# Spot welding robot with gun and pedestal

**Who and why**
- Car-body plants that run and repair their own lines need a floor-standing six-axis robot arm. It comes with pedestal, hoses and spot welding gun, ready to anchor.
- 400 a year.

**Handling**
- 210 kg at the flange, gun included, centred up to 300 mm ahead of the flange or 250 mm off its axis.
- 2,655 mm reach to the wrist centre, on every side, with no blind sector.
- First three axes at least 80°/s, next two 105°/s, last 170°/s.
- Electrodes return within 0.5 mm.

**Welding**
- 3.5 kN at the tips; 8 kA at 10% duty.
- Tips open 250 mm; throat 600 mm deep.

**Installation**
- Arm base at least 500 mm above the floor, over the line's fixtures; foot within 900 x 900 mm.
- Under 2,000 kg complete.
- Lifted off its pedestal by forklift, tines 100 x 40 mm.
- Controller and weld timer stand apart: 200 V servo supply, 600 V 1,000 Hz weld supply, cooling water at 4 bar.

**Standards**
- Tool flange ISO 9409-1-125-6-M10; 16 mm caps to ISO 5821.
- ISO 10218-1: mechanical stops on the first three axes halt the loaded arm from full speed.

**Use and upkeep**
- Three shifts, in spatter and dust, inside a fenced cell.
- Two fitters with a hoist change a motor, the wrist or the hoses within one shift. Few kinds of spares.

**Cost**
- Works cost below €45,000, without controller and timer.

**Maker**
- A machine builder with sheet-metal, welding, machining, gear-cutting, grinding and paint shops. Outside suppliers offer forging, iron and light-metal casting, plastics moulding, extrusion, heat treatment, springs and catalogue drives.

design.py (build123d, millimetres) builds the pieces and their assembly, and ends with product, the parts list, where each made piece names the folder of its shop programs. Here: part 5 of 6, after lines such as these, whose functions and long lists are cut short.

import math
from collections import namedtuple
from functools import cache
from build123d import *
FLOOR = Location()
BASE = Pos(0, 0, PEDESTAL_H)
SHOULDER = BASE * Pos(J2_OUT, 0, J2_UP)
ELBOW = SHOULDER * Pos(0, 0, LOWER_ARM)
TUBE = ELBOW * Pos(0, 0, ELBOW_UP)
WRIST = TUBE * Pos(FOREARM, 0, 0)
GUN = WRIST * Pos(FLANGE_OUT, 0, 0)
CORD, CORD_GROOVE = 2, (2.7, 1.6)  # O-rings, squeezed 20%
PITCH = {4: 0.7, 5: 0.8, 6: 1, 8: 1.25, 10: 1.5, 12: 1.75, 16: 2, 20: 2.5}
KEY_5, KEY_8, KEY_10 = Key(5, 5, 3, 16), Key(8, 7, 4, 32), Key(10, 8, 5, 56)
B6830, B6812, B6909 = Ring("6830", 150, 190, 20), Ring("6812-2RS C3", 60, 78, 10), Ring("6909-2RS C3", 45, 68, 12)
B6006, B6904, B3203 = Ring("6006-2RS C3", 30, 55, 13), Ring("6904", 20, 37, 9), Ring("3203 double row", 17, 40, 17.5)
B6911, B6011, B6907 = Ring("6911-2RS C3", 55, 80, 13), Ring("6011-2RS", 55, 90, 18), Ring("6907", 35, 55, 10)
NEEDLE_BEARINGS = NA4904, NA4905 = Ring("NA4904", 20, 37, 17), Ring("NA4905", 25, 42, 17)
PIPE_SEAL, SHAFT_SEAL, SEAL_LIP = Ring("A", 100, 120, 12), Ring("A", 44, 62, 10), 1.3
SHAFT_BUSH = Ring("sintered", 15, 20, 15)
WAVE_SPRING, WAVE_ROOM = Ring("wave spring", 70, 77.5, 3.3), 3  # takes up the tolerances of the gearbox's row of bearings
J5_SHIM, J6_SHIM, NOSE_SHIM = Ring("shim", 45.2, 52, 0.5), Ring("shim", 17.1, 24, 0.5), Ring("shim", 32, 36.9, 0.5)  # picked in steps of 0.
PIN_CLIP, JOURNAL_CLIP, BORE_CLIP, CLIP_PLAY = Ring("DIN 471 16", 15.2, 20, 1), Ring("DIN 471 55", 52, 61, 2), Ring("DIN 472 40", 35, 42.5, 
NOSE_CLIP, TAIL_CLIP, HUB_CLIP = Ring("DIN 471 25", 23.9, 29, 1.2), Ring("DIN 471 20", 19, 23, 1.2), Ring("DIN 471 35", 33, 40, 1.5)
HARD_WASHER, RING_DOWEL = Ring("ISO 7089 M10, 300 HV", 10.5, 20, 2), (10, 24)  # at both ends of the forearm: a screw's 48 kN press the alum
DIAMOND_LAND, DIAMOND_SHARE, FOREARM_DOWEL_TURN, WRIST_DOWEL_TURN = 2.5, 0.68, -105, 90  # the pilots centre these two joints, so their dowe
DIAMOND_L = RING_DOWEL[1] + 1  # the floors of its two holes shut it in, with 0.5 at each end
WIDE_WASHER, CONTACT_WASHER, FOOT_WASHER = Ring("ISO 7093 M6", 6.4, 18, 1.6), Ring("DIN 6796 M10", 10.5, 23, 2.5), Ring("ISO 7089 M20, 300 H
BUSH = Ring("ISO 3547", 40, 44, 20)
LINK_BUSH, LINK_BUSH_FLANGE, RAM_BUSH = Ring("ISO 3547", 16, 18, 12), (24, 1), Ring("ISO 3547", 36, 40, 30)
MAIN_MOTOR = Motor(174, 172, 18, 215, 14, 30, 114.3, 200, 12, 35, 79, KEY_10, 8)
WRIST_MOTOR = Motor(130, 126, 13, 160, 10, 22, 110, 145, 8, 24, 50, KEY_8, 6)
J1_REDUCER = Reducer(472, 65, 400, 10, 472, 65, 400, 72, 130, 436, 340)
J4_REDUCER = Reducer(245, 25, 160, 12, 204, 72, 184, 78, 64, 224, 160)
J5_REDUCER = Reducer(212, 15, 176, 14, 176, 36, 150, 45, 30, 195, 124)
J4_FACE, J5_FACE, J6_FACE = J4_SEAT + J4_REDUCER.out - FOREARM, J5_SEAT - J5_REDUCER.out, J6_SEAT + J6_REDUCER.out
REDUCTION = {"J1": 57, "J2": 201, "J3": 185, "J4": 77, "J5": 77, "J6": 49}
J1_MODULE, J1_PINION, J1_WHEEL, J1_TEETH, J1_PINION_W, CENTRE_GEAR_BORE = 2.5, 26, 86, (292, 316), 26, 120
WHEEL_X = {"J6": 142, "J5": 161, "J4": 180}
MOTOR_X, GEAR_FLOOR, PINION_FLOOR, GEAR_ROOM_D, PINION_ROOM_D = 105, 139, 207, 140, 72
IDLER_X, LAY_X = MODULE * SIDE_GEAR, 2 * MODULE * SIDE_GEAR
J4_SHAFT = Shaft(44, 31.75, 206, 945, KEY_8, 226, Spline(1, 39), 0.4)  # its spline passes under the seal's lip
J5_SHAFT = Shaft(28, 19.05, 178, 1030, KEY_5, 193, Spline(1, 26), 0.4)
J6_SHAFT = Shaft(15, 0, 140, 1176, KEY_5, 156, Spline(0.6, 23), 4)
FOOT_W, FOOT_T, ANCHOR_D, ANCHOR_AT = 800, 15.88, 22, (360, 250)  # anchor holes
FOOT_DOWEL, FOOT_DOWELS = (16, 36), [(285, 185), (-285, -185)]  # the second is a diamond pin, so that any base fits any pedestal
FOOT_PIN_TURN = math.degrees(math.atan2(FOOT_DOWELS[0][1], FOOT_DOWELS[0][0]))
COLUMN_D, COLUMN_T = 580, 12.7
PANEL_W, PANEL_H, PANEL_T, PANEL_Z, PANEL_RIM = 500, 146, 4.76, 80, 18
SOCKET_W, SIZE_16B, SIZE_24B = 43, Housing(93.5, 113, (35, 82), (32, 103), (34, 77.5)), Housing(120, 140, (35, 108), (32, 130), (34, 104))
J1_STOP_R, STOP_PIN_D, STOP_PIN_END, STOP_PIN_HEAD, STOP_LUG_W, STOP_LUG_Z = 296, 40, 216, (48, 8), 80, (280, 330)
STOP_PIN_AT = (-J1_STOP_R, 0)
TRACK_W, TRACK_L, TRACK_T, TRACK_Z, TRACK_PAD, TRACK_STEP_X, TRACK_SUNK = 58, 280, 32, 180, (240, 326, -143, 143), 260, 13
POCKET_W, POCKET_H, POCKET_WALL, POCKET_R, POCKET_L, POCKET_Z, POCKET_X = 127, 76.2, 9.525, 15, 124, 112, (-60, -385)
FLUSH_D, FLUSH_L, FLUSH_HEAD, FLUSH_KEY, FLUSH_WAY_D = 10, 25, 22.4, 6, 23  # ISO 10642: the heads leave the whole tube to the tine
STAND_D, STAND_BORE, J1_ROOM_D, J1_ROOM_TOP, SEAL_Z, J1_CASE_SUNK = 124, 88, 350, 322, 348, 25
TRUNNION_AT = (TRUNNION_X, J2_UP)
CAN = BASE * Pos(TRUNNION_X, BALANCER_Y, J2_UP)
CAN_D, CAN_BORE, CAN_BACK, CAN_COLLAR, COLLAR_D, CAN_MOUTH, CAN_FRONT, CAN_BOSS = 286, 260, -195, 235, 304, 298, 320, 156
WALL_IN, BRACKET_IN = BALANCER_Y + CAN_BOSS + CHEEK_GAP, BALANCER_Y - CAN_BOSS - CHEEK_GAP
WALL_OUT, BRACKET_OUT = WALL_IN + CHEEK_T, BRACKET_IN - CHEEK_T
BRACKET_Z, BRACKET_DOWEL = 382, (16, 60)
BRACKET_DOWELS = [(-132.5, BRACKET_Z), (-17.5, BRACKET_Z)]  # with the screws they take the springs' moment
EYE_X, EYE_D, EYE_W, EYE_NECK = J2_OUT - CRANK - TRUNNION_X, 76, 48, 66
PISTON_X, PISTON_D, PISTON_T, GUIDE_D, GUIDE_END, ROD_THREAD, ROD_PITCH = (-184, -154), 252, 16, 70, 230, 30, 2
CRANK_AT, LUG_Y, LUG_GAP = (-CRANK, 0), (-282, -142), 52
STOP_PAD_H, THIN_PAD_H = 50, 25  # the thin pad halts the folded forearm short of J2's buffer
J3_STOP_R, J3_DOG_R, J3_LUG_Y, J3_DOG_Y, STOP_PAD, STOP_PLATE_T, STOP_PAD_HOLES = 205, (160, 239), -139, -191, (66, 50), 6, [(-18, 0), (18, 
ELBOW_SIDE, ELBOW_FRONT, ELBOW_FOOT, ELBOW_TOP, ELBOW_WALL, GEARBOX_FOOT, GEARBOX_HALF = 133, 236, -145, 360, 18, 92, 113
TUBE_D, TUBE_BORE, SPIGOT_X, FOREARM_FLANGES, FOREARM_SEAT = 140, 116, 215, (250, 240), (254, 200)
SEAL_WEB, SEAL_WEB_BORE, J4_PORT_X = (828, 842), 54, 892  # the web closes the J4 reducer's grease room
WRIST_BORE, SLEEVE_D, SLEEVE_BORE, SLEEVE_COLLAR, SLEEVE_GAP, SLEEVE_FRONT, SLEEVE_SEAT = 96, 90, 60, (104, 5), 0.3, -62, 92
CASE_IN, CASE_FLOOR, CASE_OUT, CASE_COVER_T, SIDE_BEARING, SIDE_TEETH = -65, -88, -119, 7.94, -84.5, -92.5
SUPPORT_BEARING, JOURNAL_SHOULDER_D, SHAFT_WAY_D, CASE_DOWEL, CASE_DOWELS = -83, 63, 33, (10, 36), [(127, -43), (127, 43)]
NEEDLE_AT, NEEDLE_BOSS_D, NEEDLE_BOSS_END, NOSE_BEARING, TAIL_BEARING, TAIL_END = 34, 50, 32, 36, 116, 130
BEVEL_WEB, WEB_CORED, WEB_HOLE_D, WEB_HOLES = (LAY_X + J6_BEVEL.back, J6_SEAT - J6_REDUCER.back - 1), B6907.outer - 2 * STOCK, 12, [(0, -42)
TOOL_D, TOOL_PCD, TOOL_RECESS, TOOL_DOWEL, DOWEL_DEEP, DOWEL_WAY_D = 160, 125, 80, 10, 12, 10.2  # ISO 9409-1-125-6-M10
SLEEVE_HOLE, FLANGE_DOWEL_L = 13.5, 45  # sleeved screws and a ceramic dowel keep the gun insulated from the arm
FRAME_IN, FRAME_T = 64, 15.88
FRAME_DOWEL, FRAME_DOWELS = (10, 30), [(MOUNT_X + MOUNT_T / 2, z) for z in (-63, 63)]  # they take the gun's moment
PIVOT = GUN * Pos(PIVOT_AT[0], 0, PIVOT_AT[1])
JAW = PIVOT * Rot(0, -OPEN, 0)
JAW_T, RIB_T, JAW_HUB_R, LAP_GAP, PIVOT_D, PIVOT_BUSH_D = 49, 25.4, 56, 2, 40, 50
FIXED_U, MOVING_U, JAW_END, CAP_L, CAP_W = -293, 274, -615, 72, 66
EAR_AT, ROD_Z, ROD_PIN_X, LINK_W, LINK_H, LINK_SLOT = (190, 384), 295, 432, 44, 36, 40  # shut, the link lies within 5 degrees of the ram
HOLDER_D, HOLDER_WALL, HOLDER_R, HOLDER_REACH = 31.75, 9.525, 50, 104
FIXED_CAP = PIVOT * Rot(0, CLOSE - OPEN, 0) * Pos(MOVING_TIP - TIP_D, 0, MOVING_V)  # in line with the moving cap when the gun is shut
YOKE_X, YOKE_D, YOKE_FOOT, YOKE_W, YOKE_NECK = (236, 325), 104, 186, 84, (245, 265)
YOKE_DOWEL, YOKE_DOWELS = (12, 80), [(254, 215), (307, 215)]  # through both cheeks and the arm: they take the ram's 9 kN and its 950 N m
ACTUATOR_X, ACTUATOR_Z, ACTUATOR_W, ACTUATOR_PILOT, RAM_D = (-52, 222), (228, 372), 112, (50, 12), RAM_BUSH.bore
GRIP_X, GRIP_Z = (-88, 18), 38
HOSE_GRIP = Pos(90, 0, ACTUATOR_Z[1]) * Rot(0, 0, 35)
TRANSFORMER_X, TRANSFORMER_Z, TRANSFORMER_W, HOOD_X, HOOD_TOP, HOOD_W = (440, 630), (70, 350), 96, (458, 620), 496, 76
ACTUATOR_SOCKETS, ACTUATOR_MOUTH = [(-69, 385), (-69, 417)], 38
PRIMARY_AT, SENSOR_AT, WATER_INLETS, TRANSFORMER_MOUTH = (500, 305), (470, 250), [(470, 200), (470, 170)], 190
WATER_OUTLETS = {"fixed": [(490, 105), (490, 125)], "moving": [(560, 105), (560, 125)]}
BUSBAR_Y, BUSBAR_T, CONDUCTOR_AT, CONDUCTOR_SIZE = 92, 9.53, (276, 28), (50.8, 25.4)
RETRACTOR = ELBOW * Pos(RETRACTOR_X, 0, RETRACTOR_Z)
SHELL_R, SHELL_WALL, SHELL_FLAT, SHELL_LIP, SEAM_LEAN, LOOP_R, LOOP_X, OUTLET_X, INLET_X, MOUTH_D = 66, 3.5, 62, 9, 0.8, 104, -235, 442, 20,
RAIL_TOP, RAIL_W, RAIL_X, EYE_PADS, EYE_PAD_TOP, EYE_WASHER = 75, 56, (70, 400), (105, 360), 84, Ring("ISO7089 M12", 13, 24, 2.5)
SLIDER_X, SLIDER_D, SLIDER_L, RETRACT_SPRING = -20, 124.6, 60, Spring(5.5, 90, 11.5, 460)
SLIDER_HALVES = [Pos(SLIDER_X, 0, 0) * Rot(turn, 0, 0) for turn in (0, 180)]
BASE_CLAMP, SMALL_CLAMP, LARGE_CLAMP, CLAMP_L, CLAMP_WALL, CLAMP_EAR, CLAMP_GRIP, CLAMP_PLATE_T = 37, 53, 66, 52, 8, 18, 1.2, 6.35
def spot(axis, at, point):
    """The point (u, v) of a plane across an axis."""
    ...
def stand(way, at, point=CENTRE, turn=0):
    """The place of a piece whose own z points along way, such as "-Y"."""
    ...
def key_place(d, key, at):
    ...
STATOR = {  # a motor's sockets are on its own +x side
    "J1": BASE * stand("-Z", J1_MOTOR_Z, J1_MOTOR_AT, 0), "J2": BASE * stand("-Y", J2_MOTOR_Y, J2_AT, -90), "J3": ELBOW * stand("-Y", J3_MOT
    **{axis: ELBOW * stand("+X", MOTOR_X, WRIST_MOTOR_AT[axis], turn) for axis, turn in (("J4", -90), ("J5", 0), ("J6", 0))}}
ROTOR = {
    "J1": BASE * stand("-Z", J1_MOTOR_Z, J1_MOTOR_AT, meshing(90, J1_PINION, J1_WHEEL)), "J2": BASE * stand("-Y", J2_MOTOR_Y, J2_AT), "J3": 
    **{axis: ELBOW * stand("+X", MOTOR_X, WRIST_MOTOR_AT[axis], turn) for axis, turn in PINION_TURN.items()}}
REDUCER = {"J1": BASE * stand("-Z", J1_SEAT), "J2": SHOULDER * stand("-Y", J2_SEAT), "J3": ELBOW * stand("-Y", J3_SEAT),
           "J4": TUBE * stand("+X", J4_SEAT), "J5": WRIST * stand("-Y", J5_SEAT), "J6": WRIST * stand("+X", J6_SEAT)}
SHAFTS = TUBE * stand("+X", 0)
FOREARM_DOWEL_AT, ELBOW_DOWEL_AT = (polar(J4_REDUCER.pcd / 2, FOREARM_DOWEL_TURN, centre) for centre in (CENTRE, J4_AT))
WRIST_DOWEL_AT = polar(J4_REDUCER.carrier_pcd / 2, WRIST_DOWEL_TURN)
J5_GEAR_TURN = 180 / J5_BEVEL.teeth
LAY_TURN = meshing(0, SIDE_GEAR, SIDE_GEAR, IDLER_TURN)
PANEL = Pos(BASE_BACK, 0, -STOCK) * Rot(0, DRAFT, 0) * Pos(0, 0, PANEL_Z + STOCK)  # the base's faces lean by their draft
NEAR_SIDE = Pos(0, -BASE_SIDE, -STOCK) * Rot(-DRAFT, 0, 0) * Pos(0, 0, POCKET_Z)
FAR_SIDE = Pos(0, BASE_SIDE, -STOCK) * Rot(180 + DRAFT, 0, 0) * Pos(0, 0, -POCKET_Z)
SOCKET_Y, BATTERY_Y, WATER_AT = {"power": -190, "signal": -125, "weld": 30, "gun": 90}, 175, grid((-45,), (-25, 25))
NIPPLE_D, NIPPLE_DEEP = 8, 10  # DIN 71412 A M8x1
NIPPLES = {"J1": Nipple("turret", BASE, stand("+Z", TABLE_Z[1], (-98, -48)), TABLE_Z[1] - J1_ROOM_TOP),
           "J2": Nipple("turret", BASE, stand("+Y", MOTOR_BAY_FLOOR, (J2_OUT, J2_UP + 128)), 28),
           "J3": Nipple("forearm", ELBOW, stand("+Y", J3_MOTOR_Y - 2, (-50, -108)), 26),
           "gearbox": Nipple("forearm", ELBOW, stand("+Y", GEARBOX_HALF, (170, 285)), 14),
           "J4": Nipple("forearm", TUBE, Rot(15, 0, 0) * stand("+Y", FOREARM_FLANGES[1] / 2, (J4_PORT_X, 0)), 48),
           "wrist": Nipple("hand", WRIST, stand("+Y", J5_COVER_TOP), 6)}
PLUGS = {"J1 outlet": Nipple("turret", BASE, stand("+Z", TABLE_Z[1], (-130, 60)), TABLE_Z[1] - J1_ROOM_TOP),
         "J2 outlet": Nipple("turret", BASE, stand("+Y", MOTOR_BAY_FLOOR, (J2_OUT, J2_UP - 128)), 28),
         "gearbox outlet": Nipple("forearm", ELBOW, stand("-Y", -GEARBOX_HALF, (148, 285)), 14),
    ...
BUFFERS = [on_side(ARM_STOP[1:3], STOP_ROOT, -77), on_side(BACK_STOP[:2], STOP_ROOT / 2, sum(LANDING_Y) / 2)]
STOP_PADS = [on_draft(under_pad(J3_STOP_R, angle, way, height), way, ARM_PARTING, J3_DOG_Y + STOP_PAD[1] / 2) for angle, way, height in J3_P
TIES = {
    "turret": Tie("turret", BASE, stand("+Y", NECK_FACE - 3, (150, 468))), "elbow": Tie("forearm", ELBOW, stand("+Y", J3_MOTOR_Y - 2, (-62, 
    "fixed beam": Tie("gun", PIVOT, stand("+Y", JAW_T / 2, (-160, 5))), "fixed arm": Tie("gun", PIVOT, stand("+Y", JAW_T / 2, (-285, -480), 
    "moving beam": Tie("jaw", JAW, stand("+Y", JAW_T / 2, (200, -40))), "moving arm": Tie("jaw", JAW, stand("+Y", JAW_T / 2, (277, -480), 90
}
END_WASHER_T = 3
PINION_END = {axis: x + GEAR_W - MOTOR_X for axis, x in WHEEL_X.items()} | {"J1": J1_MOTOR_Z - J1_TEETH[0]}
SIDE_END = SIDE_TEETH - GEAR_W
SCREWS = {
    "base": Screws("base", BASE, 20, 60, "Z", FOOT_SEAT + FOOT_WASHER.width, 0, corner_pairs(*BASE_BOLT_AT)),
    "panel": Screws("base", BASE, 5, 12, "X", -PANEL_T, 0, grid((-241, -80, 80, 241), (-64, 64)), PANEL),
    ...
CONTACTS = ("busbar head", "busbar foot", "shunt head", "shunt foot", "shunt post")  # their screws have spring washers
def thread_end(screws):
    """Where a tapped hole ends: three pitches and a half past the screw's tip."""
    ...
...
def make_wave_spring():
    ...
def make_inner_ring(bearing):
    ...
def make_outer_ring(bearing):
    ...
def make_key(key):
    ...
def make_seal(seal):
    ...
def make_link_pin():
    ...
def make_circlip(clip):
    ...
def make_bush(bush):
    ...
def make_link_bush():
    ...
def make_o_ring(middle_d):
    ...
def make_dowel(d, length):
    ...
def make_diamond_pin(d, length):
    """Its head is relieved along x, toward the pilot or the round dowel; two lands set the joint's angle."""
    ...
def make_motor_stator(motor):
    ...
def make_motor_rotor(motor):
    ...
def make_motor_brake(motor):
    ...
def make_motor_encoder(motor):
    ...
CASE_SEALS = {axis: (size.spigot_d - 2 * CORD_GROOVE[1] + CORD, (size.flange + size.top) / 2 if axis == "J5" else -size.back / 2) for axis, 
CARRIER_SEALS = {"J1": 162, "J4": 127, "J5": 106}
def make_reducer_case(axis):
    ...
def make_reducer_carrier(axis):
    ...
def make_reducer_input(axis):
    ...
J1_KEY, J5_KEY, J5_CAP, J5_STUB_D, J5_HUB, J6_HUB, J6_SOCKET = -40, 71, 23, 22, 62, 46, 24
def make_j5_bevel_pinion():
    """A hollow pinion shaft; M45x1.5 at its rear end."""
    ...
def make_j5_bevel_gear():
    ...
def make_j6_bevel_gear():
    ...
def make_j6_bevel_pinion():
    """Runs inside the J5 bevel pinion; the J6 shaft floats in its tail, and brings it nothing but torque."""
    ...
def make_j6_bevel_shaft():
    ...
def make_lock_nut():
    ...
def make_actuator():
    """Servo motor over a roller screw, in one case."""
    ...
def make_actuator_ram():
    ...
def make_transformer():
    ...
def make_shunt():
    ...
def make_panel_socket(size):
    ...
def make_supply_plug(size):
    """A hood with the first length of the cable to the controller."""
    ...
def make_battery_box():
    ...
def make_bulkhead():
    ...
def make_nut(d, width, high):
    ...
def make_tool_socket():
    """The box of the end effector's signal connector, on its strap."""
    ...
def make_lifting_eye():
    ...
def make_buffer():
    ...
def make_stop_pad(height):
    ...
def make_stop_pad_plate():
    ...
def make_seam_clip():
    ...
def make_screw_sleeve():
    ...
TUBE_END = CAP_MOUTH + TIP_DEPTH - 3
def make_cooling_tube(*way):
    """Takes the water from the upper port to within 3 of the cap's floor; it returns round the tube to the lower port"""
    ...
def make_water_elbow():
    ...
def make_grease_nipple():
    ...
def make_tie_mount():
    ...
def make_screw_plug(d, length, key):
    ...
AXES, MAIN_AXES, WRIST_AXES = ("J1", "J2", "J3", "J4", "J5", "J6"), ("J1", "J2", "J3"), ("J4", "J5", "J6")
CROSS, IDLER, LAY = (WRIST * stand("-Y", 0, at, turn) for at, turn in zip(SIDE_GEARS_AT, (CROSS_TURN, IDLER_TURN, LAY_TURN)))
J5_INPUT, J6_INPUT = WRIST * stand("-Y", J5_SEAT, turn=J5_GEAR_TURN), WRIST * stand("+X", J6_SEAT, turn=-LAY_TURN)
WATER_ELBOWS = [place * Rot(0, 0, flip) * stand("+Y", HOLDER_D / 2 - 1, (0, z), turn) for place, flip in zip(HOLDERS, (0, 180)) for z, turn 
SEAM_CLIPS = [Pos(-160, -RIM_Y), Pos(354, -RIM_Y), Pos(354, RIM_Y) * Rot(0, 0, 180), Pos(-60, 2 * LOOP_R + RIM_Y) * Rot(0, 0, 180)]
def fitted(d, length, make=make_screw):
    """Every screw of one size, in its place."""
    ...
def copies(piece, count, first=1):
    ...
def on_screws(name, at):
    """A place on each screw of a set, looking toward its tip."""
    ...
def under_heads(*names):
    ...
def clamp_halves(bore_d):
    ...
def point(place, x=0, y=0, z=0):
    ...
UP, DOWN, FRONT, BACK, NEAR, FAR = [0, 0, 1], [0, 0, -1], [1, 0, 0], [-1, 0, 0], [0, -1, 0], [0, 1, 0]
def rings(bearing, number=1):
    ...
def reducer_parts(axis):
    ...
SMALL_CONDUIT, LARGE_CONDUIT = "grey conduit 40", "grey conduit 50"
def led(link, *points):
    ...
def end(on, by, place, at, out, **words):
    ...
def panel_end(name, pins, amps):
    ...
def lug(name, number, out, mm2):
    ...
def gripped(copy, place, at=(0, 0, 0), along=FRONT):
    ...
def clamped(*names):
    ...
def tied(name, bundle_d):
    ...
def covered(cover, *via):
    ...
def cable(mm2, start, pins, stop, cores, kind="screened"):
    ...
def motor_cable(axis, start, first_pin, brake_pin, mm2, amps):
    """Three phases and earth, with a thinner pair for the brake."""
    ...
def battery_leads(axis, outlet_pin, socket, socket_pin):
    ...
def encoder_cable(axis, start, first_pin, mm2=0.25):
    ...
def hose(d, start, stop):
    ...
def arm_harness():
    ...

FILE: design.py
def dress_pack():
    def on_transformer(by, at, **words):
        return end("Transformer-1", by, GUN, spot("Y", TRANSFORMER_MOUTH, at), FAR, **words)
    ends = {"weld": panel_end("weld", 4, 100), "gun": panel_end("gun", 16, 16), "primary": on_transformer("heavy-duty 3", PRIMARY_AT, amps=100, exit=BACK, fitted_in_place=True),
            "sensors": on_transformer("M12 4", SENSOR_AT, exit=BACK), "earth": lug("weld earth", 0, NEAR, 16),
            "battery": end("Battery box-1", "Micro-Fit 2", BASE * PANEL, (62 - PANEL_T, BATTERY_Y - 25, 22), FRONT, fitted_in_place=True)}
    for name, by, at in zip(("gun motor", "gun encoder"), ("M17 6", "M12 8"), ACTUATOR_SOCKETS):
        ends[name] = end("Actuator-1", by, GUN, spot("Y", ACTUATOR_MOUTH, at), FAR)
    for name, bulkhead, at, inlet in zip(("supply", "return"), copies("Water bulkhead", 2), WATER_AT, WATER_INLETS):
        ends |= {name: end(bulkhead, "fitting", BASE * PANEL, (26 - PANEL_T, *at), FRONT), f"gun {name}": on_transformer("fitting", inlet)}
    holds = clamped("base dress", "wall front", "wall rear", "bracket", "dress foot", "dress head", "elbow top") | {
        "slider": gripped("Hose slider-1", RETRACTOR, (SLIDER_X + SLIDER_L / 4, 0, 0)), "grip": gripped("Hose grip-1", GUN * HOSE_GRIP, (0, 0, GRIP_Z))}
    runs = [
        *([name, 245, "base dress"] for name in ("weld", "gun", "supply", "return")), ["weld", 260, *led(BASE, (-370, 90, 40)), "earth"], covered("sleeve", "battery", 170, "gun"),
        # a loose loop in the base shares J1's twist with the stretch in the pipe: 115 degrees a metre
        covered("sleeve", "base dress", 1560, *led(BASE, (-120, 100, 100), (-30, 220, 60), (100, 205, 35), (110, 80, 30), (5, 25, 90), (-18, 16, 200), (-18, 16, 370), (-70, 30, 520)), "wall front"),
        covered(LARGE_CONDUIT, "wall front", 500, *led(BASE, (-76, 49, 845), (-108, 49, 920), (-188, 49, 952), (-267, 49, 920), (-299, 49, 845)), "wall rear"),
        covered("ties", "wall rear", 1120, *led(BASE, (-290, 52, 560), (-310, -10, 420), (-315, -150, 395), (-290, -320, 400), (-200, -440, 450), (-70, -450, 510)), "bracket"),
        covered(LARGE_CONDUIT, "bracket", 680, *led(BASE, (165, -450, 462), (255, -440, 548), (305, -410, 720)), "dress foot"),
        covered("ties", "dress foot", 485, *led(SHOULDER, (0, -352, 400), (-55, -352, 500), (-85, -352, 620)), "dress head"),
        covered(LARGE_CONDUIT, "dress head", 1275, *led(ELBOW, (-145, -400, -170), (-115, -490, 65), (-30, -520, 255), (65, -470, 325), (140, -360, 340), (190, -225, 360)), "elbow top"),
        covered(LARGE_CONDUIT, "elbow top", 1235, *led(ELBOW, (190, 80, 440), (140, 150, 535)),
                *led(RETRACTOR, (INLET_X, 2 * LOOP_R, 0), (LOOP_X, 2 * LOOP_R, 0), (LOOP_X - LOOP_R, LOOP_R, 0), (LOOP_X, 0, 0)), "slider"),
        covered(SMALL_CONDUIT, "slider", 2245, *led(RETRACTOR, (OUTLET_X, 0, 0)),  # the last run hangs behind the wrist
                *led(WRIST, (-680, 80, 230), (-520, 330, -20), (-250, 400, -60), (-60, 200, 150), (20, -90, 340), (170, -90, 405)), "grip"),
        ["grip", 395, *led(GUN, (130, 110, 400), (30, 170, 385)), "gun motor"], ["grip", 355, *led(GUN, (125, 100, 410), (30, 140, 415)), "gun encoder"],
        ["grip", 495, *led(GUN, (260, 170, 370)), "primary"], ["grip", 495, *led(GUN, (260, 170, 340)), "sensors"],
        ["grip", 600, *led(GUN, (250, 180, 330), (400, 270, 220)), "gun supply"], ["grip", 620, *led(GUN, (240, 180, 310), (400, 270, 185)), "gun return"]]
    weld = [("weld U", "black", 60), ("weld V", "black", 60), ("PE", "green-yellow", 0)]
    sensors = [("thermostat+", "brown", 0.1), ("thermostat-", "blue", 0.1), ("coil+", "white", 0.01), ("coil-", "black", 0.01)]
    return {"name": "Dress pack", "after": "@hose return", "ends": ends, "holds": holds, "runs": runs,
            "cables": [motor_cable("gun", "gun", 1, 5, 1.5, 5), encoder_cable("gun", "gun", 7, 0.5), cable(0.25, "gun", range(13, 17), "sensors", sensors),
                       hose(12, "supply", "gun supply"), hose(12, "return", "gun return"),
                       *({"kind": "1x35 robot cable", "d": 10.5, "from": "weld", "to": "primary", "cores": [[net, pin, pin, colour, amps]]} for pin, (net, colour, amps) in zip("123", weld))],
            "wires": [*battery_leads("gun", 1, "gun", 11), ["PE", "weld.4", "earth.1", "16 mm2 flex green-yellow", 0]]}


def holder_water(number, side, lengths, *way):
    """Water to and from an electrode holder, on the far side of its arm"""
    ends, runs = {}, [covered("ties", f"{side} beam", 570, f"{side} arm")]
    for k, (name, outlet, first, last) in enumerate(zip(("in", "out"), WATER_OUTLETS[side], lengths, (160, 210)), 2 * number - 2):
        ends |= {f"manifold {name}": end("Transformer-1", "fitting", GUN, (*outlet, TRANSFORMER_Z[0] - 10), DOWN), name: end(f"Water elbow-{k + 1}", "fitting", WATER_ELBOWS[k], (22, 0, 16), FRONT)}
        runs += [[f"manifold {name}", first, *way, f"{side} beam"], [f"{side} arm", last, point(WATER_ELBOWS[k], 50, 0, 16), name]]
    return {"name": f"Water of the {side} arm", "ends": ends, "holds": tied(f"{side} beam", 16) | tied(f"{side} arm", 16), "runs": runs,
            "cables": [hose(8, f"manifold {name}", name) for name in ("in", "out")]}


def earth_strap():
    """Bonds the actuator's case to the gun's frame."""
    return {"name": "Earth strap", "ends": {"head": lug("strap head", 0, BACK, 16), "foot": lug("strap foot", 0, FRONT, 16)},
            "runs": [["head", 220, "foot"]], "wires": [["PE", "head.1", "foot.1", "16 mm2 flex black", 0]]}


def harnesses():
    return [arm_harness(), dress_pack(), holder_water(1, "fixed", (215, 225)), holder_water(2, "moving", (320, 320), *led(GUN, (580, 115, -60), (650, 80, -85))), earth_strap()]


# ================================================================ product
YELLOW, GREY, DARK, OCHRE = "#e6e000 paint", "#a2a2a4 paint", "#3a3a3c paint", "#c8962a paint"


def made(folder, material, finish):
    return {"folder": folder, "material": material, "finish": finish}


def bought(name, finish, grams, material="steel", threads=()):
    return {"bought": name, "finish": finish, "material": material, "grams": grams} | ({"threads": list(threads)} if threads else {})


def thread(d, start, end, pitch=None, male=False):
    return {"male": male, "d": d, "pitch": pitch or PITCH[d], "from": list(start), "to": list(end)}


def tapped(name, place):
    """The threads of a set of screws, as the bought unit at place has them."""
    screws = SCREWS[name]
    frame = seen_from(place, name) * screws.place
    return [thread(screws.d, point(frame, *spot(screws.axis, screws.face, at)), point(frame, *spot(screws.axis, thread_end(screws), at))) for at in screws.points]


def motor_pieces(size, motor, name, kilograms):
    shaft_end = [thread(motor.end_screw, (0, 0, motor.reach), (0, 0, motor.reach - 22))]
    return {f"{size} motor stator": bought(name, "black paint", 560 * kilograms), f"{size} motor rotor": bought(name, "steel", 280 * kilograms, threads=shaft_end),
            f"{size} motor brake": bought(name, "#d01820 paint", 140 * kilograms), f"{size} motor encoder": bought(name, "#d01820 plastic", 20 * kilograms)}


def reducer_pieces(axis, rated, kilograms, input_grams):
    name = f"{'hollow ' * (axis in ('J1', 'J4'))}cycloidal reducer {REDUCTION[axis]}:1, {rated} N m, sealed, with angular contact output bearings and NBR O-rings"
    return {f"{axis} reducer case": bought(name, DARK, 350 * kilograms),
            f"{axis} reducer carrier": bought(name, "blackened steel", 620 * kilograms, threads=tapped(f"{axis} carrier", REDUCER[axis]) if axis != "J5" else ()),
            f"{axis} reducer input gear": bought(name, "steel", input_grams), **{ring[:-2]: bought(name, "black rubber", 3, "rubber") for ring in reducer_parts(axis)[3:]}}


def bearing_pieces(bearing, grams):
    name = f"{'needle' if bearing in NEEDLE_BEARINGS else 'ball'} bearing {bearing.code}, {bearing.bore} x {bearing.outer} x {bearing.width}"
    return {ring[:-2]: bought(name, "ground steel", round(grams * share), "bearing steel") for ring, share in zip(rings(bearing), (0.35, 0.65))}


def hinge(name, on, moves, place, axis, limits=None):
    return {"name": name, "type": "hinge", "on": on, "moves": moves, "at": point(place), "axis": axis} | ({"range": limits} if limits else {})


def mesh(follows, drive, ratio, follower, driver):
    return {"follows": follows, "drive": drive, "ratio": ratio, "between": [follower, driver]}


def reduction(axis, follows, output="carrier"):
    return mesh(follows, axis, REDUCTION[axis], f"{axis} reducer input gear-1", f"{axis} reducer {output}-1") | {"unit": True}


def seated(bearing, number, shaft, housing):
    return [[ring, seat, "press"] for ring, seat in zip(rings(bearing, number), (shaft, housing))]


if __name__ == "__main__":
    gusset, pocket, trunnion, side_gear = make_pedestal_gusset(), make_fork_pocket(), make_trunnion(), make_side_gear()
    inner_spacer, outer_spacer, bevel_shaft, holder_cap, tip = make_inner_spacer(), make_outer_spacer(), make_j6_bevel_shaft(), make_holder_cap(), make_electrode_cap()
    pivot_bush, spacer, link_pin, link_bush = make_pivot_bush(), make_arm_spacer(), make_link_pin(), make_link_bush()
    grease_plug, screw_sleeve, busbar, buffer = make_screw_plug(NIPPLE_D, 8, 4), make_screw_sleeve(), make_busbar(), make_buffer()
    base_clamp, small_clamp, large_clamp = make_base_clamp(), make_small_clamp(), make_large_clamp()
    socket, slider, bulkhead, eye, clip, water_elbow, screw_plug = (make_panel_socket(SIZE_16B), make_hose_slider(), make_bulkhead(), make_lifting_eye(), make_seam_clip(),
                                                                    make_water_elbow(), make_screw_plug(SHANK_THREAD, 10, 6))
    bush, small_key, large_key, hose_bush, nipple, tie_mount = make_bush(BUSH), make_key(KEY_5), make_key(KEY_8), make_hose_bush(), make_grease_nipple(), make_tie_mount()
    seat_6812, seat_6011, nose = SHAFTS * Pos(0, 0, SPIGOT_X), CROSS * Pos(0, 0, -SUPPORT_BEARING - B6011.width), WRIST * stand("-X", 0)
    seat_6907 = WRIST * stand("+X", BEVEL_WEB[0])
    seats_6909 = [SHAFTS * Pos(0, 0, WHEEL_X["J4"]), WRIST * stand("+X", REAR_BEARING), WRIST * stand("-X", SLEEVE_FRONT)]
    seats_6006 = [SHAFTS * Pos(0, 0, GEAR_FLOOR - B6006.width), SHAFTS * Pos(0, 0, WHEEL_X["J5"])]
    seats_3203 = [CROSS * Pos(0, 0, -SIDE_BEARING - B3203.width), IDLER * Pos(0, 0, -SIDE_END - B3203.width), LAY * Pos(0, 0, -SIDE_BEARING - B3203.width)]

    assembly = Compound(children=[
        FLOOR * make_pedestal_foot(),  # Pedestal foot-1
        Pos(0, 0, FOOT_T) * make_pedestal_column(),  # Pedestal column-1
        *[Rot(0, 0, 45 + 90 * k) * Pos(COLUMN_D / 2, 0, FOOT_T) * gusset for k in range(4)],  # Pedestal gusset
        BASE * make_pedestal_top(),  # Pedestal top-1
        BASE * make_base(),  # Base-1
        BASE * Pos(*FOOT_DOWELS[0], -FOOT_DOWEL[1] / 2) * make_dowel(*FOOT_DOWEL),  # Foot dowel-1
        BASE * stand("+Z", -FOOT_DOWEL[1] / 2, FOOT_DOWELS[1], FOOT_PIN_TURN) * make_diamond_pin(*FOOT_DOWEL),  # Foot diamond pin-1
        *[place * make_ring(*FOOT_WASHER[1:]) for place in under_heads("base")],  # Foot washer
        *[BASE * side * Pos(x, 0, 0) * pocket for side in (NEAR_SIDE, FAR_SIDE) for x in POCKET_X],  # Fork pocket
        BASE * PANEL * make_connector_panel(),  # Connector panel-1
        BASE * PANEL * Pos(-PANEL_T, SOCKET_Y["power"], 0) * make_panel_socket(SIZE_24B),  # Power socket-1
        BASE * PANEL * Pos(-PANEL_T - 28, SOCKET_Y["power"], 0) * make_supply_plug(SIZE_24B),  # Power plug-1
        *[BASE * PANEL * Pos(-PANEL_T, SOCKET_Y[name], 0) * socket for name in ("signal", "weld", "gun")],  # Panel socket
        BASE * PANEL * Pos(-PANEL_T - 28, SOCKET_Y["signal"], 0) * make_supply_plug(SIZE_16B),  # Supply plug-1
        BASE * PANEL * Pos(-PANEL_T, BATTERY_Y, 0) * make_battery_box(),  # Battery box-1
        *[BASE * PANEL * stand("+X", -PANEL_T, at) * bulkhead for at in WATER_AT],  # Water bulkhead
        *[BASE * PANEL * stand("+X", 0, at) * make_nut(20, 27, 6) for at in WATER_AT],  # Bulkhead nut
        BASE * make_cable_pipe(),  # Cable pipe-1
        BASE * make_stop_track(),  # Stop track-1
        BASE * Pos(J1_STOP_R, 0, TRACK_Z + 0.05) * make_stop_slider(),  # Stop slider-1
        BASE * Pos(*STOP_PIN_AT) * make_stop_pin(),  # Stop pin-1
        REDUCER["J1"] * make_reducer_case("J1"),  # J1 reducer case-1
        REDUCER["J1"] * make_reducer_carrier("J1"),  # J1 reducer carrier-1
        REDUCER["J1"] * Pos(0, 0, CASE_SEALS["J1"][1]) * make_o_ring(CASE_SEALS["J1"][0]),  # J1 reducer case O-ring-1
        REDUCER["J1"] * Pos(0, 0, J1_REDUCER.out - CORD_GROOVE[1] + CORD / 2) * make_o_ring(CARRIER_SEALS["J1"]),  # J1 reducer carrier O-ring-1
        REDUCER["J1"] * make_reducer_input("J1"),  # J1 reducer input gear-1
        REDUCER["J1"] * key_place(CENTRE_GEAR_BORE, KEY_8, J1_KEY) * large_key,  # Key 8x7-1
        BASE * make_centre_gear(),  # Centre gear-1
        BASE * Pos(0, 0, J1_ROOM_TOP) * make_inner_ring(B6830),  # Bearing 6830 inner ring-1
        BASE * Pos(0, 0, J1_ROOM_TOP) * make_outer_ring(B6830),  # Bearing 6830 outer ring-1
        BASE * Pos(0, 0, SEAL_Z) * make_seal(PIPE_SEAL),  # Pipe seal-1
        BASE * make_turret(),  # Turret-1
        *[STATOR[axis] * make_motor_stator(MAIN_MOTOR) for axis in MAIN_AXES],  # Main motor stator
        *[ROTOR[axis] * make_motor_rotor(MAIN_MOTOR) for axis in MAIN_AXES],  # Main motor rotor
        *[STATOR[axis] * make_motor_brake(MAIN_MOTOR) for axis in MAIN_AXES],  # Main motor brake
        *[STATOR[axis] * make_motor_encoder(MAIN_MOTOR) for axis in MAIN_AXES],  # Main motor encoder
        ROTOR["J1"] * make_j1_pinion(),  # J1 pinion-1
        ROTOR["J1"] * Pos(0, 0, PINION_BEARING) * make_inner_ring(B6911),  # Bearing 6911 inner ring-1
        ROTOR["J1"] * Pos(0, 0, PINION_BEARING) * make_outer_ring(B6911),  # Bearing 6911 outer ring-1
        ROTOR["J1"] * Pos(0, 0, PINION_END["J1"]) * make_ring(9, 48, END_WASHER_T),  # End washer 48-1
        REDUCER["J2"] * make_reducer_case("J2"),  # J2 reducer case-1
        REDUCER["J2"] * make_reducer_carrier("J2"),  # J2 reducer carrier-1
        REDUCER["J2"] * Pos(0, 0, CASE_SEALS["J2"][1]) * make_o_ring(CASE_SEALS["J2"][0]),  # J2 reducer case O-ring-1
        REDUCER["J2"] * make_reducer_input("J2"),  # J2 reducer input gear-1
        SHOULDER * make_lower_arm(),  # Lower arm-1
        *[SHOULDER * place * buffer for place in BUFFERS],  # Buffer
        SHOULDER * STOP_PADS[0] * make_stop_pad(STOP_PAD_H),  # Stop pad-1
        SHOULDER * STOP_PADS[0] * make_stop_pad_plate(),  # Stop pad plate-1
        SHOULDER * STOP_PADS[1] * make_stop_pad(THIN_PAD_H),  # Thin stop pad-1
        SHOULDER * STOP_PADS[1] * make_stop_pad_plate(),  # Thin stop pad plate-1
        BASE * make_balancer_bracket(),  # Balancer bracket-1
        *[BASE * stand("+Y", BRACKET_IN - BRACKET_DOWEL[1] / 2, at) * make_dowel(*BRACKET_DOWEL) for at in BRACKET_DOWELS],  # Bracket dowel
        CAN * make_balancer_can(),  # Balancer can-1
        CAN * make_balancer_cover(),  # Balancer cover-1
        *[CAN * stand(way, at) * bush for way, at in (("+Y", -CAN_BOSS), ("-Y", CAN_BOSS), ("-X", CAN_FRONT), ("+X", GUIDE_END))],  # Bush 40
        CAN * make_balancer_rod(),  # Balancer rod-1
        CAN * make_balancer_piston(),  # Balancer piston-1
        CAN * Pos(EYE_X, 0, 0) * make_rod_eye(),  # Rod eye-1
        CAN * stand("+X", PISTON_X[1]) * make_outer_spring(),  # Outer spring-1
        CAN * stand("+X", PISTON_X[1]) * make_middle_spring(),  # Middle spring-1
        CAN * stand("+X", PISTON_X[1]) * make_inner_spring(),  # Inner spring-1
        BASE * stand("-Y", WALL_OUT, TRUNNION_AT) * trunnion,  # Far trunnion-1
        BASE * stand("+Y", BRACKET_OUT, TRUNNION_AT) * trunnion,  # Near trunnion-1
        SHOULDER * stand("+Y", LUG_Y[0], CRANK_AT) * make_crank_pin(),  # Crank pin-1
        REDUCER["J3"] * make_reducer_case("J3"),  # J3 reducer case-1
        REDUCER["J3"] * make_reducer_carrier("J3"),  # J3 reducer carrier-1
        REDUCER["J3"] * Pos(0, 0, CASE_SEALS["J3"][1]) * make_o_ring(CASE_SEALS["J3"][0]),  # J3 reducer case O-ring-1
        REDUCER["J3"] * make_reducer_input("J3"),  # J3 reducer input gear-1
        ELBOW * make_elbow_housing(),  # Elbow housing-1
        ELBOW * make_motor_cover(),  # Motor cover-1
        ELBOW * make_tool_socket(),  # Tool socket-1
        *[STATOR[axis] * make_motor_stator(WRIST_MOTOR) for axis in WRIST_AXES],  # Wrist motor stator
        *[ROTOR[axis] * make_motor_rotor(WRIST_MOTOR) for axis in WRIST_AXES],  # Wrist motor rotor
        *[STATOR[axis] * make_motor_brake(WRIST_MOTOR) for axis in WRIST_AXES],  # Wrist motor brake
        *[STATOR[axis] * make_motor_encoder(WRIST_MOTOR) for axis in WRIST_AXES],  # Wrist motor encoder
        ROTOR["J4"] * make_j4_pinion(),  # J4 pinion-1
        ROTOR["J5"] * make_j5_pinion(),  # J5 pinion-1
        ROTOR["J6"] * make_j6_pinion(),  # J6 pinion-1
        *[ROTOR[axis] * Pos(0, 0, PINION_END[axis]) * make_ring(6.6, 34, END_WASHER_T) for axis in WRIST_AXES],  # End washer 34
        SHAFTS * make_j4_wheel(),  # J4 wheel-1
        SHAFTS * make_j5_wheel(),  # J5 wheel-1
        SHAFTS * make_j6_wheel(),  # J6 wheel-1
        SHAFTS * make_j4_shaft(),  # J4 shaft-1
        SHAFTS * make_j5_shaft(),  # J5 shaft-1
        SHAFTS * make_j6_shaft(),  # J6 shaft-1
        SHAFTS * Pos(0, 0, J5_SHAFT.end - SHAFT_BUSH.width) * make_bush(SHAFT_BUSH),  # Shaft bush-1
        SHAFTS * Pos(0, 0, SEAL_WEB[1] - SHAFT_SEAL.width) * make_seal(SHAFT_SEAL),  # Shaft seal-1
        SHAFTS * Pos(0, 0, SPIGOT_X + B6812.width + WAVE_ROOM - WAVE_SPRING.width) * make_wave_spring(),  # Wave spring-1
        SHAFTS * key_place(J4_SHAFT.d, KEY_8, J4_SHAFT.key_at) * large_key,  # Key 8x7-2
        *[SHAFTS * key_place(shaft.d, KEY_5, shaft.key_at) * small_key for shaft in (J5_SHAFT, J6_SHAFT)],  # Key 5x5
        J5_INPUT * key_place(J5_STUB_D, KEY_5, J5_KEY) * small_key,  # Key 5x5-3
        WRIST * stand("+X", SLEEVE_FRONT) * make_shim(J5_SHIM),  # J5 shim-1
        *[place * Pos(0, 0, -J6_SHIM.width) * make_shim(J6_SHIM) for place in seats_3203[::2]],  # J6 shim
        *[place * make_inner_ring(B6006) for place in seats_6006],  # Bearing 6006 inner ring
        *[place * make_outer_ring(B6006) for place in seats_6006],  # Bearing 6006 outer ring
        *[place * make_inner_ring(B6909) for place in seats_6909],  # Bearing 6909 inner ring
        *[place * make_outer_ring(B6909) for place in seats_6909],  # Bearing 6909 outer ring
        seat_6812 * make_inner_ring(B6812),  # Bearing 6812 inner ring-1
        seat_6812 * make_outer_ring(B6812),  # Bearing 6812 outer ring-1
        seat_6011 * make_inner_ring(B6011),  # Bearing 6011 inner ring-1
        seat_6011 * make_outer_ring(B6011),  # Bearing 6011 outer ring-1
        *[place * make_inner_ring(B3203) for place in seats_3203],  # Bearing 3203 inner ring
        *[place * make_outer_ring(B3203) for place in seats_3203],  # Bearing 3203 outer ring
        *[place * Pos(0, 0, NEEDLE_AT) * make_inner_ring(NA4904) for place in (CROSS, LAY)],  # Bearing NA4904 inner ring
        *[place * Pos(0, 0, NEEDLE_AT) * make_outer_ring(NA4904) for place in (CROSS, LAY)],  # Bearing NA4904 outer ring
        *[place * inner_spacer for place in (CROSS, LAY)],  # Inner spacer
        *[place * outer_spacer for place in (CROSS, LAY)],  # Outer spacer
        nose * Pos(0, 0, NOSE_BEARING) * make_inner_ring(NA4905),  # Bearing NA4905 inner ring-1
        nose * Pos(0, 0, NOSE_BEARING) * make_outer_ring(NA4905),  # Bearing NA4905 outer ring-1

        nose * Pos(0, 0, NOSE_BEARING + NA4905.width) * make_circlip(NOSE_CLIP),  # Nose circlip-1
        nose * Pos(0, 0, TAIL_BEARING) * make_inner_ring(B6904),  # Bearing 6904 inner ring-1
        nose * Pos(0, 0, TAIL_BEARING) * make_outer_ring(B6904),  # Bearing 6904 outer ring-1
        nose * Pos(0, 0, TAIL_BEARING + B6904.width) * make_circlip(TAIL_CLIP),  # Tail circlip-1
        nose * Pos(0, 0, TAIL_BEARING + B6904.width) * make_shim(NOSE_SHIM),  # Nose shim-1
        TUBE * make_forearm(),  # Forearm-1
        *[place * make_ring(*HARD_WASHER[1:]) for place in under_heads("forearm", "J4 carrier")],  # Hard washer
        TUBE * stand("+X", ELBOW_FRONT - DIAMOND_L / 2, FOREARM_DOWEL_AT, FOREARM_DOWEL_TURN) * make_diamond_pin(RING_DOWEL[0], DIAMOND_L),  # Ring dowel-1
        WRIST * stand("+X", J4_FACE - DIAMOND_L / 2, WRIST_DOWEL_AT, WRIST_DOWEL_TURN) * make_diamond_pin(RING_DOWEL[0], DIAMOND_L),  # Ring dowel-2
        REDUCER["J4"] * make_reducer_case("J4"),  # J4 reducer case-1
        REDUCER["J4"] * make_reducer_carrier("J4"),  # J4 reducer carrier-1
        REDUCER["J4"] * Pos(0, 0, CASE_SEALS["J4"][1]) * make_o_ring(CASE_SEALS["J4"][0]),  # J4 reducer case O-ring-1
        REDUCER["J4"] * Pos(0, 0, J4_REDUCER.out - CORD_GROOVE[1] + CORD / 2) * make_o_ring(CARRIER_SEALS["J4"]),  # J4 reducer carrier O-ring-1
        REDUCER["J4"] * make_reducer_input("J4"),  # J4 reducer input gear-1
        WRIST * make_wrist_body(),  # Wrist body-1
        WRIST * make_bearing_sleeve(),  # Bearing sleeve-1
        nose * make_j5_bevel_pinion(),  # J5 bevel pinion-1
        WRIST * stand("-X", REAR_BEARING) * make_lock_nut(),  # Lock nut-1
        WRIST * stand("+Y", 0, turn=J5_GEAR_TURN) * make_j5_bevel_gear(),  # J5 bevel gear-1
        nose * make_j6_bevel_pinion(),  # J6 bevel pinion-1
        WRIST * stand("+X", LAY_X, turn=-LAY_TURN) * make_j6_bevel_gear(),  # J6 bevel gear-1
        seat_6907 * make_inner_ring(B6907),  # Bearing 6907 inner ring-1
        seat_6907 * make_outer_ring(B6907),  # Bearing 6907 outer ring-1
        seat_6907 * Pos(0, 0, B6907.width) * make_circlip(HUB_CLIP),  # Hub circlip-1
        *[place * bevel_shaft for place in (CROSS, LAY)],  # J6 bevel shaft
        *[place * side_gear for place in (CROSS, LAY)],  # Side gear
        IDLER * make_idler_gear(),  # Idler gear-1
        IDLER * make_idler_pin(),  # Idler pin-1
        *[place * Pos(0, 0, -SIDE_END) * make_ring(6.6, 24, END_WASHER_T) for place in (CROSS, IDLER, LAY)],  # End washer 24
        REDUCER["J5"] * make_reducer_case("J5"),  # J5 reducer case-1
        REDUCER["J5"] * make_reducer_carrier("J5"),  # J5 reducer carrier-1
        REDUCER["J5"] * Pos(0, 0, CASE_SEALS["J5"][1]) * make_o_ring(CASE_SEALS["J5"][0]),  # J5 reducer case O-ring-1
        REDUCER["J5"] * Pos(0, 0, J5_REDUCER.out - CORD_GROOVE[1] + CORD / 2) * make_o_ring(CARRIER_SEALS["J5"]),  # J5 reducer carrier O-ring-1
        J5_INPUT * make_reducer_input("J5"),  # J5 reducer input gear-1
        WRIST * make_tilt_housing(),  # Tilt housing-1
        WRIST * make_j5_cover(),  # J5 cover-1
        WRIST * make_gear_case(),  # Gear case-1
        *[WRIST * stand("+Y", CASE_IN - CASE_DOWEL[1] / 2, at) * make_dowel(*CASE_DOWEL) for at in CASE_DOWELS],  # Case dowel
        *[place * Pos(0, 0, -SIDE_BEARING) * make_circlip(BORE_CLIP) for place in (CROSS, LAY)],  # Bore circlip
        CROSS * Pos(0, 0, -SUPPORT_BEARING) * make_circlip(JOURNAL_CLIP),  # Journal circlip-1
        ROTOR["J1"] * Pos(0, 0, PINION_BEARING - JOURNAL_CLIP.width) * make_circlip(JOURNAL_CLIP),  # Journal circlip-2
        WRIST * make_gear_case_cover(),  # Gear case cover-1
        REDUCER["J6"] * make_reducer_case("J6"),  # J6 reducer case-1
        REDUCER["J6"] * make_reducer_carrier("J6"),  # J6 reducer carrier-1
        REDUCER["J6"] * Pos(0, 0, CASE_SEALS["J6"][1]) * make_o_ring(CASE_SEALS["J6"][0]),  # J6 reducer case O-ring-1
        J6_INPUT * make_reducer_input("J6"),  # J6 reducer input gear-1
        WRIST * make_tool_flange(),  # Tool flange-1
        GUN * stand("+X", -11, TOOL_DOWEL_AT) * make_dowel(TOOL_DOWEL, FLANGE_DOWEL_L),  # Flange dowel-1
        *[GUN * Pos(0, *at) * screw_sleeve for at in SCREWS["gun"].points],  # Screw sleeve
        GUN * make_insulating_ring(),  # Insulating ring-1
        GUN * make_pressure_ring(),  # Pressure ring-1
        GUN * make_insulating_disc(),  # Insulating disc-1
        GUN * make_tool_adapter(),  # Tool adapter-1
        GUN * make_gun_mount(),  # Gun mount-1
        GUN * make_near_side_plate(),  # Near side plate-1
        GUN * make_far_side_plate(),  # Far side plate-1
        *[GUN * stand(way, 0, at) * Pos(0, 0, FRAME_IN - FRAME_DOWEL[1] / 2) * make_dowel(*FRAME_DOWEL) for way in ("+Y", "-Y") for at in FRAME_DOWELS],  # Frame dowel
        GUN * make_side_rib(),  # Side rib-1
        PIVOT * make_fixed_arm(),  # Fixed arm-1
        JAW * make_moving_arm(),  # Moving arm-1
        PIVOT * make_pivot_pin(),  # Pivot pin-1
        *[PIVOT * stand(way, 0) * pivot_bush for way in ("+Y", "-Y")],  # Pivot bush
        PIVOT * make_pivot_washer(),  # Pivot washer-1
        *[GUN * stand(way, 0, at) * spacer for way in ("+Y", "-Y") for at in SCREWS["far jaw"].points],  # Arm spacer
        *[place * Pos(u, 0, JAW_END) * holder_cap for place, u in ((PIVOT, FIXED_U), (JAW, MOVING_U))],  # Holder cap
        HOLDERS[0] * make_fixed_holder(),  # Fixed holder-1
        HOLDERS[1] * make_moving_holder(),  # Moving holder-1
        HOLDERS[0] * make_cooling_tube(*neck_way(TUBE_END)),  # Fixed cooling tube-1
        HOLDERS[1] * make_cooling_tube((HOLDER_REACH + MOVING_SHANK + TUBE_END, 0)),  # Moving cooling tube-1
        *[place * Pos(0, 0, BUNG_Z) * make_ring(*BUNG[1:]) for place in HOLDERS],  # Tube bung
        *[place * Pos(0, 0, HOLDER_DROP) * screw_plug for place in HOLDERS],  # Holder plug
        *[place * water_elbow for place in WATER_ELBOWS],  # Water elbow
        HOLDERS[0] * make_fixed_shank(),  # Fixed shank-1
        HOLDERS[1] * Pos(HOLDER_REACH, 0, 0) * make_moving_shank(),  # Moving shank-1
        *[place * tip for place in (FIXED_CAP, HOLDERS[1] * Pos(HOLDER_REACH + MOVING_SHANK, 0, 0))],  # Electrode cap
        GUN * make_actuator_yoke(),  # Actuator yoke-1
        *[GUN * stand("+Y", -YOKE_DOWEL[1] / 2, at) * make_dowel(*YOKE_DOWEL) for at in YOKE_DOWELS],  # Yoke dowel
        GUN * make_actuator(),  # Actuator-1
        GUN * make_actuator_ram(),  # Actuator ram-1
        LINK * make_gun_link(),  # Gun link-1
        *[LINK * Pos(x, 0, 0) * link_pin for x in (0, LINK_L)],  # Link pin
        *[LINK * Pos(x, 0, 0) * Rot(turn, 0, 0) * Pos(0, 0, LINK_W / 2) * make_circlip(PIN_CLIP) for turn in (0, 180) for x in (0, LINK_L)],  # Pin circlip
        *[JAW * stand(way, 0, EAR_AT) * Pos(0, 0, RIB_T / 2) * link_bush for way in ("-Y", "+Y")],  # Link bush
        *[GUN * stand("+X", x, (0, ROD_Z)) * make_bush(RAM_BUSH) for x in (YOKE_X[1] - RAM_BUSH.width, YOKE_X[0] + ACTUATOR_PILOT[1])],  # Ram bush
        GUN * make_transformer(),  # Transformer-1
        *[GUN * Pos(0, y, 0) * busbar for y in (0, BUSBAR_T)],  # Busbar
        GUN * make_conductor_block(),  # Conductor block-1
        GUN * make_shunt(),  # Shunt-1
        JAW * make_shunt_post(),  # Shunt post-1
        *[place * make_ring(*CONTACT_WASHER[1:]) for place in under_heads(*CONTACTS)],  # Contact washer
        GUN * HOSE_GRIP * make_hose_grip(),  # Hose grip-1
        GUN * HOSE_GRIP * make_grip_cap(),  # Grip cap-1
        *[place * make_ring(*WIDE_WASHER[1:]) for place in under_heads("rail")],  # Wide washer
        *[place * make_nut(6, 10, 6) for place in on_screws("rail", SCREWS["rail"].face)],  # Rail nut
        ELBOW * make_retractor_saddle(),  # Retractor saddle-1
        RETRACTOR * make_lower_shell(),  # Lower shell-1
        RETRACTOR * make_upper_shell(),  # Upper shell-1
        *[RETRACTOR * Pos(x, y, 0) * hose_bush for x, y in ((OUTLET_X, 0), (INLET_X, 2 * LOOP_R))],  # Hose bush
        *[RETRACTOR * place * slider for place in SLIDER_HALVES],  # Hose slider
        RETRACTOR * stand("+X", SLIDER_X + SLIDER_L) * make_retractor_spring(),  # Retractor spring-1
        *[RETRACTOR * place * clip for place in SEAM_CLIPS],  # Seam clip
        *[RETRACTOR * Pos(x, 0, EYE_PAD_TOP) * eye for x in EYE_PADS],  # Lifting eye
        *[RETRACTOR * stand("-Z", EYE_PAD_TOP - SHELL_WALL, (x, 0)) * make_ring(*EYE_WASHER[1:]) for x in EYE_PADS],  # Eye washer
        *[RETRACTOR * stand("-Z", EYE_PAD_TOP - SHELL_WALL - EYE_WASHER.width, (x, 0)) * make_nut(12, 18, 10.8) for x in EYE_PADS],  # Eye nut
        SHOULDER * make_foot_clamp_plate(),  # Foot clamp plate-1
        SHOULDER * make_head_clamp_plate(),  # Head clamp plate-1
        ELBOW * make_elbow_clamp_plate(),  # Elbow clamp plate-1
        *[at.link * at.place * nipple for at in NIPPLES.values()],  # Grease nipple
        *[at.link * at.place * grease_plug for at in PLUGS.values()],  # Grease plug
        *[tie.link * tie.place * tie_mount for tie in TIES.values()],  # Tie mount
        *[place * base_clamp for place in clamp_halves(BASE_CLAMP)],  # Base clamp
        *[place * small_clamp for place in clamp_halves(SMALL_CLAMP)],  # Small clamp
        *[place * large_clamp for place in clamp_halves(LARGE_CLAMP)],  # Large clamp
        *fitted(4, 8),  # Screw M4x8
        *fitted(5, 12),  # Screw M5x12
        *fitted(5, 16),  # Screw M5x16
        *fitted(6, 10),  # Screw M6x10
        *fitted(6, 12),  # Screw M6x12
        *fitted(6, 16),  # Screw M6x16
        *fitted(6, 20),  # Screw M6x20
        *fitted(6, 25),  # Screw M6x25
        *fitted(6, 30),  # Screw M6x30
        *fitted(6, 40),  # Screw M6x40
        *fitted(6, 60),  # Screw M6x60
        *fitted(6, 75),  # Screw M6x75
        *fitted(6, 85),  # Screw M6x85
        *fitted(6, 90),  # Screw M6x90
        *fitted(6, 95),  # Screw M6x95
        *fitted(8, 12),  # Screw M8x12
        *fitted(8, 16),  # Screw M8x16
        *fitted(8, 25),  # Screw M8x25
        *fitted(8, 30),  # Screw M8x30
        *fitted(8, 60),  # Screw M8x60
        *fitted(8, 70),  # Screw M8x70
        *fitted(8, 100),  # Screw M8x100
        *fitted(8, 130),  # Screw M8x130
        *fitted(FLUSH_D, FLUSH_L, make_flush_screw),  # Screw M10x25
        *fitted(10, 30),  # Screw M10x30
        *fitted(10, 35),  # Screw M10x35
        *fitted(10, 40),  # Screw M10x40
        *fitted(10, 45),  # Screw M10x45
        *fitted(10, 50),  # Screw M10x50
        *fitted(10, 70),  # Screw M10x70
        *fitted(10, 80),  # Screw M10x80
        *fitted(10, 110),  # Screw M10x110
        *fitted(10, 140),  # Screw M10x140
        *fitted(12, 35),  # Screw M12x35
        *fitted(12, 40),  # Screw M12x40
        *fitted(12, 45),  # Screw M12x45
        *fitted(12, 50),  # Screw M12x50
        *fitted(12, 60),  # Screw M12x60
        *fitted(12, 80),  # Screw M12x80
        *fitted(16, 60),  # Screw M16x60
        *fitted(16, 70),  # Screw M16x70
        *fitted(20, 60),  # Screw M20x60
    ])

    # The aluminium castings come from the foundry solution-treated and aged (T6); the electrode holders are aged after bending
    mild, alloy, gear_steel, plate_alu, cast_alu, iron = "mild steel S235", "alloy steel 42CrMo4", "case-hardening steel 16MnCr5", "aluminium 6061-T6", "aluminium A356", "ductile iron"
    actuator = "servo gun actuator with roller screw, brake and encoder, 200 V 1.5 kW, 9 kN, stroke 180"
    stop_block, thin_block = ("urethane stop block {} x {} x {}, 95 Shore A, cast on a steel plate".format(*STOP_PAD, height) for height in (STOP_PAD_H, THIN_PAD_H))
    pieces = {
        "Pedestal foot": made("pedestal_foot", mild, "#707070 paint"), "Pedestal column": made("pedestal_column", mild, "#707070 paint"),
        "Pedestal gusset": made("pedestal_gusset", mild, "#707070 paint"), "Pedestal top": made("pedestal_top", mild, "#707070 paint"),
        "Base": made("base", "cast iron", DARK), "Fork pocket": made("fork_pocket", mild, DARK), "Connector panel": made("connector_panel", mild, DARK),
        "Cable pipe": made("cable_pipe", "steel C45", "blackened steel"), "Turret": made("turret", iron, YELLOW),
        "Stop track": made("stop_track", "steel C45", "blackened steel"), "Stop slider": made("stop_slider", alloy, "blackened steel"), "Stop pin": made("stop_pin", alloy, "blackened steel"),
        "Centre gear": made("centre_gear", gear_steel, "steel"), "J1 pinion": made("j1_pinion", gear_steel, "steel"),
        "Lower arm": made("lower_arm", iron, YELLOW), "Balancer bracket": made("balancer_bracket", mild, YELLOW),
        "Balancer can": made("balancer_can", iron, YELLOW), "Balancer cover": made("balancer_cover", iron, YELLOW),
        "Balancer rod": made("balancer_rod", alloy, "blackened steel") | {"threads": [thread(ROD_THREAD, (PISTON_X[0], 0, 0), (PISTON_X[1] - 4, 0, 0), ROD_PITCH, True),
                                                                                      thread(ROD_THREAD, (EYE_X - 30, 0, 0), (EYE_X - EYE_NECK + 4, 0, 0), ROD_PITCH, True)]},
        "Balancer piston": made("balancer_piston", "steel C45", "blackened steel") | {"threads": [thread(ROD_THREAD, (PISTON_X[1], 0, 0), (PISTON_X[0], 0, 0), ROD_PITCH)]},
        **{f"{place} spring": made(f"{place.lower()}_spring", "spring steel", "black paint") for place in ("Outer", "Middle", "Inner")},
        "Far trunnion": made("trunnion", alloy, DARK), "Near trunnion": made("trunnion", alloy, YELLOW), "Crank pin": made("crank_pin", alloy, DARK),
        "Elbow housing": made("elbow_housing", iron, YELLOW), "Motor cover": made("motor_cover", "steel DC01", YELLOW),
        **{f"{axis} {kind}": made(f"{axis.lower()}_{kind}", material, "steel") for axis in WRIST_AXES for kind, material in (("pinion", gear_steel), ("wheel", gear_steel), ("shaft", alloy))},
        "Forearm": made("forearm", cast_alu, YELLOW), "Wrist body": made("wrist_body", cast_alu, YELLOW), "Bearing sleeve": made("bearing_sleeve", "steel C45", "steel"),
        "Side gear": made("side_gear", gear_steel, "steel"), "Idler gear": made("idler_gear", gear_steel, "steel"), "Idler pin": made("idler_pin", alloy, "steel"),
        "Inner spacer": made("inner_spacer", "steel C45", "steel"), "Outer spacer": made("outer_spacer", "steel C45", "steel"),
        "Tilt housing": made("tilt_housing", cast_alu, YELLOW), "J5 cover": made("j5_cover", plate_alu, YELLOW),
        "Gear case": made("gear_case", plate_alu, YELLOW), "Gear case cover": made("gear_case_cover", plate_alu, YELLOW),
        "Tool flange": made("tool_flange", alloy, "zinc steel"), "Insulating disc": made("insulating_disc", "phenolic laminate", "#e8e4d0 plastic"),
        "Tool adapter": made("tool_adapter", "aluminium 7075-T6", DARK), "Gun mount": made("gun_mount", "aluminium 7075-T6", GREY),
        "Near side plate": made("near_side_plate", plate_alu, GREY), "Far side plate": made("far_side_plate", plate_alu, GREY),
        "Fixed arm": made("fixed_arm", plate_alu, OCHRE), "Moving arm": made("moving_arm", plate_alu, OCHRE), "Holder cap": made("holder_cap", plate_alu, OCHRE),
        "Pivot pin": made("pivot_pin", alloy, "blackened steel"), "Pivot bush": made("pivot_bush", "phenolic laminate", "#5a3a22 plastic"),
        "Arm spacer": made("arm_spacer", "phenolic laminate", "#5a3a22 plastic"),
        "Fixed holder": made("fixed_holder", "copper CuCrZr", "copper"),
        "Moving holder": made("moving_holder", "copper CuCrZr", "copper") | {"threads": [thread(SHANK_THREAD, (HOLDER_REACH, 0, 0), (HOLDER_REACH - HOLDER_TAP, 0, 0), SHANK_PITCH)]},
        "Moving shank": made("moving_shank", "copper", "copper") | {"threads": [thread(SHANK_THREAD, (-SHANK_IN, 0, 0), (-3, 0, 0), SHANK_PITCH, True)]},
        "Fixed shank": bought("swan-neck electrode shank 20, for caps of 16, CuCrZr", "copper", 290, "copper"),
        "Insulating ring": made("insulating_ring", "phenolic laminate", "#5a3a22 plastic"), "Pressure ring": made("pressure_ring", mild, "zinc steel"), "Side rib": made("side_rib", plate_alu, GREY),
        "Actuator yoke": made("actuator_yoke", plate_alu, OCHRE), "Gun link": made("gun_link", "aluminium 7075-T6", "#a01820 paint"),
        "Busbar": made("busbar", "copper", OCHRE), "Conductor block": made("conductor_block", "copper", "tin"), "Shunt post": made("shunt_post", "copper", "tin"),
        "Shunt": bought("laminated welding shunt strap 50 x 18, of 0.2 copper foil, with tinned ends", "copper", 3450, "copper"),
        "Hose grip": made("hose_grip", plate_alu, "#10d010 paint"), "Grip cap": made("grip_cap", plate_alu, "#10d010 paint"),
        "Retractor saddle": made("retractor_saddle", mild, GREY), "Lower shell": made("lower_shell", "ABS", "#a2a2a4 plastic"), "Upper shell": made("upper_shell", "ABS", "#a2a2a4 plastic"),
        "Hose bush": made("hose_bush", "acetal (POM)", "#b4b4b6 plastic"), "Hose slider": made("hose_slider", "acetal (POM)", "black plastic"),
        "Retractor spring": made("retractor_spring", "spring steel", "steel"),
        **{f"{place} clamp plate": made(f"{place.lower()}_clamp_plate", mild, YELLOW) for place in ("Foot", "Head", "Elbow")},
        "Base clamp": made("base_clamp", plate_alu, DARK),
        "Small clamp": made("small_clamp", plate_alu, YELLOW), "Large clamp": made("large_clamp", plate_alu, DARK),
        **motor_pieces("Main", MAIN_MOTOR, "AC servo motor 200 V 5.5 kW, stall 30 N m, peak 100 N m, 3000 rpm (4000 at most), with 90 V brake and absolute encoder", 29),
        **motor_pieces("Wrist", WRIST_MOTOR, "AC servo motor 200 V 2.7 kW, stall 12 N m, peak 46 N m, 3000 rpm (4000 at most), with 90 V brake and absolute encoder", 12),
        **reducer_pieces("J1", 4900, 90, 4200), **reducer_pieces("J2", 5100, 72, 2200), **reducer_pieces("J3", 4500, 48, 1900),
        **reducer_pieces("J4", 1570, 20, 1050), **reducer_pieces("J5", 1400, 11, 550), **reducer_pieces("J6", 780, 11, 230),
        **bearing_pieces(B6830, 1150), **bearing_pieces(B6812, 105), **bearing_pieces(B6909, 130), **bearing_pieces(B6006, 115), **bearing_pieces(B6904, 37), **bearing_pieces(B3203, 95),
        **bearing_pieces(B6911, 185), **bearing_pieces(B6011, 385), **bearing_pieces(B6907, 75), **bearing_pieces(NA4904, 75), **bearing_pieces(NA4905, 88),
        "Pipe seal": bought("double-lip grease seal, NBR, 100 x 120 x 12", "black rubber", 91, "rubber"),
        "Shaft seal": bought("double-lip grease seal, NBR, 44 x 62 x 10", "black rubber", 24, "rubber"),
        "Shaft bush": bought("oil-filled sintered bronze bush 15 x 20 x 15", "bronze", 14, "bronze"),
        "Wave spring": bought("wave spring washer for a bearing of 78, 300 N", "blackened steel", 5, "spring steel") | {"flexible": True},
        **{f"{place} shim": bought(f"shim ring {shim.bore:.0f} x {shim.outer:.0f} x {shim.width}", "steel", grams)
           for place, shim, grams in (("J5", J5_SHIM, 2), ("J6", J6_SHIM, 0.9), ("Nose", NOSE_SHIM, 1))},
        "J5 bevel pinion": bought("lapped mitre gear m3 z28 on a hollow, splined shaft", "steel", 2600, threads=[thread(B6909.bore, (0, 0, 12 - REAR_BEARING), (0, 0, -REAR_BEARING - 2), 1.5, True)]),
        "J5 bevel gear": bought("lapped mitre gear m3 z28, bore 22", "steel", 620), "J6 bevel gear": bought("lapped mitre gear m2.5 z19, case-hardened, splined bore", "steel", 210),
